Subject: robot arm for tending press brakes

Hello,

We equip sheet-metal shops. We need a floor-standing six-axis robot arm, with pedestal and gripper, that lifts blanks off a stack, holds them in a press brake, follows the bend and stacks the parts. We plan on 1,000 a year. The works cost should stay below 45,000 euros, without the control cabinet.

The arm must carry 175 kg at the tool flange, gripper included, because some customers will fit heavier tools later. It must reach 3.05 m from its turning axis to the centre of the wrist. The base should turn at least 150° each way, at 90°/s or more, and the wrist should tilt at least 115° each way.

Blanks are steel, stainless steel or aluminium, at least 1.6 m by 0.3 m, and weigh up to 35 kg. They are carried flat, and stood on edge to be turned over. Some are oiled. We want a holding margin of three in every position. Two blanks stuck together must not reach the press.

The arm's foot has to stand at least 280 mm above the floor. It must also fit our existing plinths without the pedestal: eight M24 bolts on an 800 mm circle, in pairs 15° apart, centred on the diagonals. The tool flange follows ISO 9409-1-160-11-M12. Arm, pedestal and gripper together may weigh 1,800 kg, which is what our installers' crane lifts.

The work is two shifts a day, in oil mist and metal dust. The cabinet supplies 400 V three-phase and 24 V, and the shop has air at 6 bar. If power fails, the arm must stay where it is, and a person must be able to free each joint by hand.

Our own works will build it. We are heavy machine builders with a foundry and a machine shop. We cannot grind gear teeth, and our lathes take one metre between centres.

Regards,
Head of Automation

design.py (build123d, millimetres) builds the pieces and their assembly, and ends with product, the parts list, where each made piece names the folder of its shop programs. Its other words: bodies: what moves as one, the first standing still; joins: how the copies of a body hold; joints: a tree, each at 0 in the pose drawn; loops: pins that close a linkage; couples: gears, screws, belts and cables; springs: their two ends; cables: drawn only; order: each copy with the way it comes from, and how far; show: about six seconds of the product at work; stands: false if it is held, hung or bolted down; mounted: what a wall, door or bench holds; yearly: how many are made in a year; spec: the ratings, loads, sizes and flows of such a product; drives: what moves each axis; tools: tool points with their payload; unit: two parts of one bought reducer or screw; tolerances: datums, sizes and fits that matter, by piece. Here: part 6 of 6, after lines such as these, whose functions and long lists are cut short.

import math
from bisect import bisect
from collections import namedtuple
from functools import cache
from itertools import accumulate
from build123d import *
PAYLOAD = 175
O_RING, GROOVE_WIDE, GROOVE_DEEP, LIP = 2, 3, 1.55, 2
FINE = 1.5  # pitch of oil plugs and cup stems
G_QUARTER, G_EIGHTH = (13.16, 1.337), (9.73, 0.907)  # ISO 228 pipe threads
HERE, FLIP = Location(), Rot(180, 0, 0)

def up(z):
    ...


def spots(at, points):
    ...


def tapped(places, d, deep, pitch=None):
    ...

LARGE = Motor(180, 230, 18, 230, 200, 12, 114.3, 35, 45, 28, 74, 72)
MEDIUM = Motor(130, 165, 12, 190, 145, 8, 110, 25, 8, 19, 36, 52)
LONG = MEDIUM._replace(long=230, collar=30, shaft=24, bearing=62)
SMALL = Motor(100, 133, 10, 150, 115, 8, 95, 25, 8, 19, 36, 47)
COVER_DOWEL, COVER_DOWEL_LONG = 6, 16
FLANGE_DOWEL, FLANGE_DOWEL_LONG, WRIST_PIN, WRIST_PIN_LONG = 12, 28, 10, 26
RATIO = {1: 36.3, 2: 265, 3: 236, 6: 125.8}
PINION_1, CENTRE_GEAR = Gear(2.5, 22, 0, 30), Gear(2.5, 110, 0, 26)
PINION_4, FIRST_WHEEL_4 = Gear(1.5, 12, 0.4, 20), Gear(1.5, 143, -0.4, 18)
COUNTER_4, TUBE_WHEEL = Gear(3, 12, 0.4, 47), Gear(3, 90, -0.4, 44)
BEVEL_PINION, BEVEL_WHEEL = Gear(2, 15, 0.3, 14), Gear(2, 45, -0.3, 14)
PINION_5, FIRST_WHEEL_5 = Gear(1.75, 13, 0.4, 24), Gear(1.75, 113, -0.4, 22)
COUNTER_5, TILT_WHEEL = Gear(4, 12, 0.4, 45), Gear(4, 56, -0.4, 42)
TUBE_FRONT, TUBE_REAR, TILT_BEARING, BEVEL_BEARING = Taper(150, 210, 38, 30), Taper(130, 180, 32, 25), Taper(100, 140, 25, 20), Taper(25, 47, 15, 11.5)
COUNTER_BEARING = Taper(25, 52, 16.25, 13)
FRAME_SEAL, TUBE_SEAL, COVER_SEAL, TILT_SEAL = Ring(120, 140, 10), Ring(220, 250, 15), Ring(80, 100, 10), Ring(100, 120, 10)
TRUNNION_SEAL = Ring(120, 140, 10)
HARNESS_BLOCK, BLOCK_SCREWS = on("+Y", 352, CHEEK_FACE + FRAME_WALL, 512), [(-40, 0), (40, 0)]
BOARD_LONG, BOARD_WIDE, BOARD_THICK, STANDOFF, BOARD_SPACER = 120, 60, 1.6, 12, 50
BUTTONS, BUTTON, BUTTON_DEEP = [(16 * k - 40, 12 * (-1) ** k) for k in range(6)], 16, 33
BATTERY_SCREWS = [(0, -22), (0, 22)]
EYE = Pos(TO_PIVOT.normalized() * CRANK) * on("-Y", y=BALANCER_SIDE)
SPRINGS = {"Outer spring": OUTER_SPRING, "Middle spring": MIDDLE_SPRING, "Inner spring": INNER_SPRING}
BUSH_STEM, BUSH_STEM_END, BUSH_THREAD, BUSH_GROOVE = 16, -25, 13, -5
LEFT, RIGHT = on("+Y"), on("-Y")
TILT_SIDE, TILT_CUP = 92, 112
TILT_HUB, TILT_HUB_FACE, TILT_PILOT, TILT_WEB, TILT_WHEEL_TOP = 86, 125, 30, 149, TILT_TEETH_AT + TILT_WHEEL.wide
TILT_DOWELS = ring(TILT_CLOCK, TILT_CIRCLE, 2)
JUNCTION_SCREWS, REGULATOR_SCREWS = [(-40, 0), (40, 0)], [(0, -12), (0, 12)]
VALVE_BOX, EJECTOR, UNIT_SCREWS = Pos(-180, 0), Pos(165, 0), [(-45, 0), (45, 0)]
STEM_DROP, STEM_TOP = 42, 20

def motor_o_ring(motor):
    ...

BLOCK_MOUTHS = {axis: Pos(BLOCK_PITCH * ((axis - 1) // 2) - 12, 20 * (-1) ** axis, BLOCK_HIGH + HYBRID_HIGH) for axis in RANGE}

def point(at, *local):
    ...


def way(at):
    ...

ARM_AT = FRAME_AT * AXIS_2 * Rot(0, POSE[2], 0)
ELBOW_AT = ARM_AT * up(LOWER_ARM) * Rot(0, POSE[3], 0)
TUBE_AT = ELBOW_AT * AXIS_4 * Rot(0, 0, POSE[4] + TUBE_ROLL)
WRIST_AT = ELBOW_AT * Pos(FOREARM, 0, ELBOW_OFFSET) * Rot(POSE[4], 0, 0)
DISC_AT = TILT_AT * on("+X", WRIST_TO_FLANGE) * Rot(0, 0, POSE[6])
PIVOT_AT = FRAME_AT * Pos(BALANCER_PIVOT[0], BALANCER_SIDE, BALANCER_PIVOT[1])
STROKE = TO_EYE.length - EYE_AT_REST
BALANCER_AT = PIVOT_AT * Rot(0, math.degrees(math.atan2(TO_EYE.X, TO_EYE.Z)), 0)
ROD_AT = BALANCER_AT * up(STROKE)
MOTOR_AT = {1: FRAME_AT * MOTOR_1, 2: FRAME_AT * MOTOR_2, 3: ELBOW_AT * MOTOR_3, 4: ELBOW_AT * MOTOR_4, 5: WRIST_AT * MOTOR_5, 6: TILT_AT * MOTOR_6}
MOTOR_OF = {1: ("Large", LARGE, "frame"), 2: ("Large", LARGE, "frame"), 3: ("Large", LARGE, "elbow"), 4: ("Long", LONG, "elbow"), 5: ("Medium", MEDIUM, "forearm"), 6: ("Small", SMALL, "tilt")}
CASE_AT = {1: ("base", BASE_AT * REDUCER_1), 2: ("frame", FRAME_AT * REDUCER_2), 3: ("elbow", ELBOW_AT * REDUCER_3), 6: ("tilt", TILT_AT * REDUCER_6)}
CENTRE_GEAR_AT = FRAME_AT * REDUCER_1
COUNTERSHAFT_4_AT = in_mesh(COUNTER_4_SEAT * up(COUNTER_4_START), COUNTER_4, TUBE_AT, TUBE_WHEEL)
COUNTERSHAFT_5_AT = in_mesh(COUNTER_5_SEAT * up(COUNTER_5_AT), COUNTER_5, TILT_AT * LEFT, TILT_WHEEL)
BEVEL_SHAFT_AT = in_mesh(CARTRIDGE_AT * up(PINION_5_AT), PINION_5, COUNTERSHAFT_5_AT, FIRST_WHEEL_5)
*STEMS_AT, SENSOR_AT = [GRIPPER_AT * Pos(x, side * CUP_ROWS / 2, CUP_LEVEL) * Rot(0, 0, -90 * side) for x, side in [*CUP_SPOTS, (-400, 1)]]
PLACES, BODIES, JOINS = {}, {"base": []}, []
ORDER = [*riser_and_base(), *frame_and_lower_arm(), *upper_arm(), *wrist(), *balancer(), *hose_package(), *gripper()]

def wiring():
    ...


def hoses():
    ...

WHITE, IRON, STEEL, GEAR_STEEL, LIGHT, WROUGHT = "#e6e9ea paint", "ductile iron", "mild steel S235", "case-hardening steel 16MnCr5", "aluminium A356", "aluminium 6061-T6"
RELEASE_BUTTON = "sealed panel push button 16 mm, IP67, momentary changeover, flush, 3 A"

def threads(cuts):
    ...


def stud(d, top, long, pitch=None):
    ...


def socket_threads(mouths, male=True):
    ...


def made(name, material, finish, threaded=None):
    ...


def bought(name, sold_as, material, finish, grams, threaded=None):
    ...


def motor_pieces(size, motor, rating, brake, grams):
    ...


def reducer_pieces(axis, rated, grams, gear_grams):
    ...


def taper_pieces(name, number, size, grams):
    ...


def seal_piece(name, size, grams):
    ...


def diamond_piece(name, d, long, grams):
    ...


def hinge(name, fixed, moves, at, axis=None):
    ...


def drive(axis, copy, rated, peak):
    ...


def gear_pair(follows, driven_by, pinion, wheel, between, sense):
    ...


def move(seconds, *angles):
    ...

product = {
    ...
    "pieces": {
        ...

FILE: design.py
        **made("Cup stem", WROUGHT, "anodised aluminium", stud(16, STEM_TOP, STEM_TOP - 3, FINE)),
        **made("Eccentric bush", "steel C45", "steel"), **made("Long motor cover", "aluminium A380", WHITE), **made("Recess gasket", "rubber", "black rubber"), **made("Battery gasket", "rubber", "black rubber"),
        **made("Socket gasket", "rubber", "black rubber"), **made("Setting bush", "steel C45", "blackened steel", stud(BUSH_STEM, BUSH_STEM_END + BUSH_THREAD, BUSH_THREAD, FINE)),
        **made("Bush rod", "steel C45", "blackened steel"), **made("Wheel washer", STEEL, "steel"), **made("Cable liner", "HDPE", "black plastic"),
        **motor_pieces("Large", LARGE, "6 kW 28.6 N m", 72, 25000), **motor_pieces("Long", LONG, "5 kW 15.9 N m", 40, 15000),
        **motor_pieces("Medium", MEDIUM, "3 kW 12 N m", 32, 11000), **motor_pieces("Small", SMALL, "2 kW 6.4 N m", 15, 5500),
        **reducer_pieces(1, 4900, 150000, 14000), **reducer_pieces(2, 7000, 102000, 700), **reducer_pieces(3, 4900, 57000, 1900), **reducer_pieces(6, 780, 10000, 160),
        **{name: entry for size, motor, _ in MOTOR_OF.values() if motor is not LONG for name, entry in bought(f"{size} O-ring", f"O-ring {motor_o_ring(motor) - O_RING:g} x {O_RING}, nbr", "rubber NBR", "black rubber", 1.4).items()},
        **bought("Bevel pinion", "bevel gear set, module 2, 15 and 45 teeth, hardened, finish bored", "hardened steel", "blackened steel", 220),
        **bought("Bevel wheel", "bevel gear set, module 2, 15 and 45 teeth, hardened, finish bored", "hardened steel", "blackened steel", 750),
        **taper_pieces("Tube front bearing", 32930, TUBE_FRONT, 3900), **taper_pieces("Tube rear bearing", 32926, TUBE_REAR, 2400),
        **taper_pieces("Tilt bearing", 32920, TILT_BEARING, 1150), **taper_pieces("Bevel bearing", 32005, BEVEL_BEARING, 110),
        **taper_pieces("Countershaft bearing", 30205, COUNTER_BEARING, 150), **bought("Countershaft shim", "shim ring DIN988 25 x 35 x 0.5, steel", "spring steel", "steel", 1.8),
        **bought("Pivot bearing", "sealed spherical roller bearing BS2-2206-2RS, 30 x 62 x 25", "bearing steel 100Cr6", "ground steel", 340),
        **bought("Eye bearing", "sealed spherical roller bearing BS2-2207-2RS, 35 x 72 x 28", "bearing steel 100Cr6", "ground steel", 520),
        **bought("Guide bush", "wrapped PTFE-lined plain bush 45 x 50 x 50", "steel and bronze", "bronze", 140),
        **seal_piece("Frame seal", FRAME_SEAL, 80), **seal_piece("Tube seal", TUBE_SEAL, 300), **seal_piece("Cover seal", COVER_SEAL, 55), **seal_piece("Tilt seal", TILT_SEAL, 65),
        **seal_piece("Trunnion seal", TRUNNION_SEAL, 80), **bought("Bush O-ring", "O-ring 58 x 2, nbr", "rubber NBR", "black rubber", 0.7),
        **bought("Damper", "polyurethane stop buffer 80 x 45 x 40, 95 Shore A, on a steel plate with two holes", "polyurethane rubber", "grey plastic", 250),
        **bought("Stop sleeve", "polyurethane buffer tube 45 x 70 x 112, 95 Shore A", "polyurethane rubber", "grey plastic", 310),
        **bought("Tilt damper", "polyurethane stop buffer 70 x 20 x 16, 95 Shore A, on a steel plate with two holes", "polyurethane rubber", "black rubber", 40),
        **bought("Oil plug", "taper screw plug DIN906 M16x1.5, steel, hexagon socket 8", STEEL, "blackened steel", 12, stud(16, 0, 10, FINE)),
        **bought("Small oil plug", "taper screw plug DIN906 M10x1, steel, hexagon socket 5", STEEL, "blackened steel", 4, stud(10, 0, 8, 1)),
        **bought("Release button", RELEASE_BUTTON, "stainless steel 304", "stainless steel", 16, stud(BUTTON, 0, 15, 1)),
        **bought("Release button nut", RELEASE_BUTTON, "brass", "nickel", 2.4, threads(tapped([up(3)], BUTTON, 3, 1))),
        **bought("Board spacer", "male-female hexagon standoff M3 x 50 + 6, 5.5 across flats, brass", "brass", "brass", 11, stud(3, 0, 6) + threads(tapped([up(BOARD_SPACER)], 3, 6))),
        **bought("Long key", "parallel key DIN6885 A 8 x 7 x 22, steel C45", "steel C45", "ground steel", 9),
        **bought("Tube shim", "shim ring DIN988 130 x 160 x 0.5, steel", "spring steel", "steel", 27), **bought("Tilt shim", "shim ring DIN988 100 x 120 x 0.5, steel", "spring steel", "steel", 14),
        **bought("End shim", "shim ring DIN988 8 x 14 x 1, steel", "spring steel", "steel", 0.8), **bought("Collar O-ring", "O-ring 132 x 2, nbr", "rubber NBR", "black rubber", 1.5),
        **bought("End washer", "shaft end washer 8.4 x 36 x 3, steel", STEEL, "zinc steel", 22),
        **bought("Power socket", "heavy-duty modular bulkhead connector, size 24B, 500 V, 9 pins of 40 A, 18 pins of 16 A (40 A for 2 s) and earth, keyed", "aluminium", "grey paint", 320),
        **bought("Air socket", "bulkhead push-in union for 10 mm tube, M16x1.5, 16 bar", "brass", "nickel", 45, stud(16, 0, 20, FINE)),
        **bought("Harness block", "enclosed distribution box with six M23 hybrid sockets, M32 gland, keyed signal sockets and earth bar, 500 V 40 A, 150 x 90 x 50", "aluminium", "grey paint", 1200,
                 threads(tapped(spots(FLIP, BLOCK_SCREWS), 6, 12)) + socket_threads(BLOCK_MOUTHS.values())),
        **bought("Hybrid plug", "hybrid cable plug M23, keyed, IP67, 4 contacts 630 V 30 A (40 A for 2 s) and 10 signal contacts, for cables of 9 to 15 mm", "zinc", "nickel", 110, socket_threads([HERE], False)),
        **bought("Signal socket", "circular flange connector, 8 pins, 24 V 5 A, keyed", "brass", "nickel", 70),
        **bought("Battery", "lithium battery pack 3.6 V 7.2 Ah in a case, with protection and plug", "ABS", "blue plastic", 110, threads(tapped(spots(FLIP, BATTERY_SCREWS), 4, 12))),
        **bought("Cable entry", "split cable entry plate for a 90 mm hole, IP65, with gasket and four strain relief inserts", "PA6", "black plastic", 190),
        **bought("Blanking plug", "rubber blanking plug for a 10 mm hole", "rubber NBR", "white plastic", 0.6),
        **bought("Lead clip", "rubber-lined P-clip DIN3016 for a 10 mm cable, 15 wide, M6", STEEL, "zinc steel", 9),
        **bought("Medium grommet", "rubber grommet, 22 mm bore, for a 28 mm hole in a 3 mm wall", "rubber NBR", "black rubber", 3),
        **bought("Clamp grommet", "slit strain relief grommet for four cables, for a 46 mm hole in 3 mm sheet", "rubber NBR", "black rubber", 30),
        **bought("Frame grommet", "slit strain relief grommet for four cables, for an 80 mm hole in a 12 mm wall", "rubber NBR", "black rubber", 145),
        **bought("Trunk grommet", "slit strain relief grommet for cables of 20, 10, 10 and 8 mm, for a 46 mm hole in 3 mm sheet", "rubber NBR", "black rubber", 28),
        **bought("Holder grommet", "slit strain relief insert for four cables, for a 38 mm conduit holder", "rubber NBR", "black rubber", 54),
        **bought("Tube grommet", "slit rubber sealing insert for two 10 mm cables in a 63 mm pipe", "rubber NBR", "black rubber", 58),
        **bought("Trunnion grommet", "slit rubber sealing insert for a 10 mm cable in a 50 mm bore", "rubber NBR", "black rubber", 46),
        **bought("Wrist washer", "hardened washer ISO 7089 M12, 300 HV", "hardened steel", "zinc steel", 6.3),
        **bought("Hose gland", "corrugated conduit fitting 38 mm, M32x1.5", "PA6", "black plastic", 45, stud(32, 0, 12, FINE)),
        **bought("Hose holder", "corrugated conduit holder 38 mm, M8 stud", "PA6", "black plastic", 80, stud(8, 0, 10)),
        **bought("Junction box", "air and signal junction box 110 x 60 x 70, with conduit couplings", "aluminium", WHITE, 650, threads(tapped(spots(FLIP, JUNCTION_SCREWS), 6, 12))),
        **bought("Air regulator", "compressed air filter regulator G1/4, 10 bar", "aluminium", "#8c8c84 paint", 300, threads(tapped(spots(FLIP, REGULATOR_SCREWS), 6, 12))),
        **bought("Valve box", "valve and input terminal 24 V 6 W, 140 x 80 x 60", "aluminium", WHITE, 900, threads(tapped(spots(FLIP, UNIT_SCREWS), 8, 12))),
        **bought("Ejector", "vacuum ejector with vacuum switch, silencer and ten ports with check valves, 24 V 2 W", "aluminium", "#4a4f48 paint", 1100, threads(tapped(spots(FLIP, UNIT_SCREWS), 8, 12))),
        **bought("Double sheet sensor", "inductive double sheet sensor M16x1.5, 24 V 1 W", "brass", "nickel", 120, stud(16, 30, 50, FINE)),
        **bought("Suction cup", "vacuum suction cup 60 mm, bell shaped, nitrile, G1/4 male, 165 N", "rubber NBR", "black rubber", 45, stud(G_QUARTER[0], 9.5, 9.5, G_QUARTER[1])),
        **bought("Tube fitting", "push-in fitting for 8 mm tube, G1/8", "brass", "nickel", 12, stud(G_EIGHTH[0], 0, 6, G_EIGHTH[1])),
        **bought("Slot nut", "T-slot nut for profile, slot 8, M8, slide-in, steel", STEEL, "zinc steel", 12, threads(tapped([up(1.2)], 8, 7.6))),
        "Base bolt": {"bought": "ISO4017 M24x100", "finish": "blackened steel"}, "Base washer": {"bought": "ISO7089 M24", "finish": "blackened steel"}, "Levelling screw": {"bought": "ISO4017 M20x50"},
        "Thin nut": {"bought": "ISO4035 M16x1.5"}, "Earth nut": {"bought": "ISO4032 M6"}, "Clinch nut": {"bought": "CLINCH M6"}, "Jack hole plug": {"bought": "ISO4026 M12x12"}, "Standoff": {"bought": "STANDOFF M3x12"},
        **diamond_piece("Flange dowel", FLANGE_DOWEL, FLANGE_DOWEL_LONG, 19), **diamond_piece("Wrist dowel", WRIST_PIN, WRIST_PIN_LONG, 12),
        **diamond_piece("Cover diamond pin", COVER_DOWEL, COVER_DOWEL_LONG, 2.8), "Cross pin": {"bought": "ISO2338 6x28"},
        "Long cross pin": {"bought": "ISO2338 6x36"}, "Guide pin": {"bought": "ISO2338 20x40"}, "Cover dowel": {"bought": "ISO2338 6x16"}, "Tilt dowel": {"bought": "ISO2338 16x70"},
        **{name: {"bought": name.replace("Screw", "ISO4762"), "finish": "zinc steel" if name.startswith(("Screw M16x60", "Screw M12x", "Screw M8x40", "Screw M6", "Screw M5")) and name != "Screw M12x35" else "blackened steel"}
           for name in PLACES if name.startswith("Screw")},
    },
    "bodies": BODIES,
    # Every screw goes in with thread locker, and oil-side cover joints and plugs with flange sealant
    # Cap screws are class 12.9. By friction alone the tool disc's hold 3200 N m and the tube wheel's 6000 N m; a dowel clocks each output flange.
    # The wrist's twelve are tightened to 45 kN: 146 MPa under their washers, half of what strips 30 mm of thread, and 8600 N m by friction.
    "joins": JOINS,
    "tolerances": {name: {"features": [{"at": point(level * at), "position": 0.015} for at in TILT_DOWELS]}  # both dowels carry the torque of axis 5, so both stay round
                   for name, level in (("Tilt housing", LEFT * up(TILT_SIDE - 9)), ("Gear trunnion", up(TILT_SIDE + 15)), ("Tilt wheel", up(TILT_WEB - 12)))},
    "joints": [
        hinge("axis 1", "base", "frame", CASE_AT[1][1], 1), hinge("axis 2", "frame", "lower arm", ARM_AT * LEFT, 2), hinge("axis 3", "lower arm", "elbow", ELBOW_AT * LEFT * up(-150), 3),
        hinge("axis 4", "elbow", "forearm", TUBE_AT, 4), hinge("axis 5", "forearm", "tilt", WRIST_AT * LEFT, 5), hinge("axis 6", "tilt", "tool", CASE_AT[6][1], 6),
        *(hinge(f"motor {axis}", MOTOR_OF[axis][2], f"rotor {axis}", at) for axis, at in MOTOR_AT.items()),
        hinge("centre gear", "frame", "centre gear", CENTRE_GEAR_AT), hinge("countershaft 4", "elbow", "countershaft 4", COUNTERSHAFT_4_AT),
        hinge("countershaft 5", "forearm", "countershaft 5", COUNTERSHAFT_5_AT), hinge("bevel shaft", "forearm", "bevel shaft", BEVEL_SHAFT_AT),
        hinge("balancer swing", "frame", "balancer", PIVOT_AT * LEFT),
        {"name": "balancer stroke", "type": "slide", "on": "balancer", "moves": "balancer rod", "at": point(BALANCER_AT), "axis": way(BALANCER_AT), "range": [-STROKE - 1, 196 - STROKE]},
    ],
    "loops": [{"between": ["balancer rod", "lower arm"], "at": point(ARM_AT * EYE), "axis": way(ARM_AT * EYE)}],
    "couples": [
        {"follows": "centre gear", "drive": "axis 1", "ratio": RATIO[1], "between": ["Reducer 1 centre gear-1", "Reducer 1 carrier-1"], "unit": True},
        gear_pair("motor 1", "centre gear", PINION_1, CENTRE_GEAR, ["Pinion 1-1", "Reducer 1 centre gear-1"], 1),
        *({"follows": f"motor {axis}", "drive": f"axis {axis}", "ratio": sense * RATIO[axis], "between": [f"Reducer {axis} input gear-1", f"Reducer {axis} carrier-1"], "unit": True} for axis, sense in ((2, -1), (3, 1), (6, 1))),
        gear_pair("countershaft 4", "axis 4", COUNTER_4, TUBE_WHEEL, ["Countershaft 4-1", "Tube wheel-1"], 1),
        gear_pair("motor 4", "countershaft 4", PINION_4, FIRST_WHEEL_4, ["Pinion 4-1", "First wheel 4-1"], 1),
        gear_pair("countershaft 5", "axis 5", COUNTER_5, TILT_WHEEL, ["Countershaft 5-1", "Tilt wheel-1"], -1),
        gear_pair("bevel shaft", "countershaft 5", PINION_5, FIRST_WHEEL_5, ["Bevel shaft-1", "First wheel 5-1"], -1),
        gear_pair("motor 5", "bevel shaft", BEVEL_PINION, BEVEL_WHEEL, ["Bevel pinion-1", "Bevel wheel-1"], 1),
    ],
    "springs": [{"copy": f"{name}-1", "from": ["balancer rod", point(ROD_AT, 0, 0, spring.rest)], "to": ["balancer", point(BALANCER_AT, 0, 0, spring.seat)]} for name, spring in SPRINGS.items()],
    # The balancer adds 3.4 kN m to axis 2 at 45 degrees and 5.9 kN m at 85; what arm and payload leave to the drive is most near 45, 6.2 kN m.
    "drives": [drive(1, 1, 4400, 10000), drive(2, 2, 6400, 16000), drive(3, 3, 4900, 12000), drive(4, 1, 1330, 3300), drive(5, 1, 1350, 3300), drive(6, 1, 680, 1700)],
    # The payload is the robot's, gripper included. The ten cups pull 1650 N, which holds a level 56 kg blank three times over at rest.
    # A blank that is stood on edge hangs by friction: with the same margin 28 kg if it is dry (0.5), and 5.6 kg if it is oiled (0.1).
    "tools": [{"on": "Tool disc-1", "at": point(DISC_AT), "payload_kg": PAYLOAD}],
    # Supply rails, all fused in the cabinet, whose two-channel stop circuit lets the drives stop the arm, then cuts them and drops the brakes:
    #   400 V three-phase from six drives, 40 A peak for motors 1 to 3 and 20 A for 4 to 6: power socket (its 40 A pins for motors 1 to 3), 20 mm trunk, harness block
    #   earth: power socket, a lead each to the base's and the socket plate's own screw, and by trunk and hybrid cables to every motor
    #   24 V 5 A for the brakes: power socket, the same trunk, harness block, brake release board; one stop contactor breaks its plus and the other its return,
    #     and a sense line tells the cabinet of any coil that is still live
    #   24 V 1 A for release by hand, from an isolated supply on two cores of its own, live only while the cabinet's key is held with the drives off, or from the battery pack that takes the cabinet's place at the power socket: each button changes
    #     its one coil over to the plus, and the minus joins the coils' return on the board, behind both contactors
    #   24 V 0.2 A and the serial link: signal socket, 10 mm trunk, measuring board; without it the 3.6 V battery reads the resolvers in short bursts, so the turns are still counted
    #   24 V 1 A and air at 6 bar for the gripper: tool socket and air socket, cable tube, hose gland, outer hose, junction box, outer hose, valve box, ejector and double sheet sensor
    # Each motor has one hybrid cable from the harness block for power, brake, resolver and PTC; short leads join the block to the two boards.
    # Trunks and hybrid cables are high-flex PUR robot cables, rated for a torsion of 360 degrees a metre each way; the air line beside them is polyurethane tube.
    # The outer hose is laid for brake tending; it allows about -220 to 150 degrees on axis 4 and 150 each way on axis 6, to which the cell's working limits are set while it is on
    "cables": wiring() + hoses(),
    "order": ORDER,
    "show": [move(1.3, 0, 48, 8, 0, 34, 30), move(1.0, 0, 20, 8, 0, 62, 30), move(1.6, 90, 18, 24, 0, 48, 30), move(1.2, 90, 22, 4, 0, 105, 30),
             move(1.9, -85, 5, 5, 70, -30, 150), move(1.5, 0, 24, 5, 0, 61, 30)],
    "stands": False,
    "mounted": ["Riser foot-1"],
    "spec": {"grams": 1260000 + 245000 + 26000,  # the robot, with riser and gripper as estimated
             "volts": 400, "mates": [["Tool disc-1", "PCD 160"], ["Base-1", "PCD 800"]],
             "loads": [{"on": "Tool disc-1", "newtons": round(9.81 * PAYLOAD), "way": [0, 0, -1], "at": point(DISC_AT)}],
             "flows": [{"of": "air", "bar": 0.8, "in": point(STEMS_AT[0], 0, 0, -STEM_DROP - 24), "out": point(STEMS_AT[0], 0, 0, STEM_TOP + 14), "bore": 4}]},  # the vacuum through one cup
}
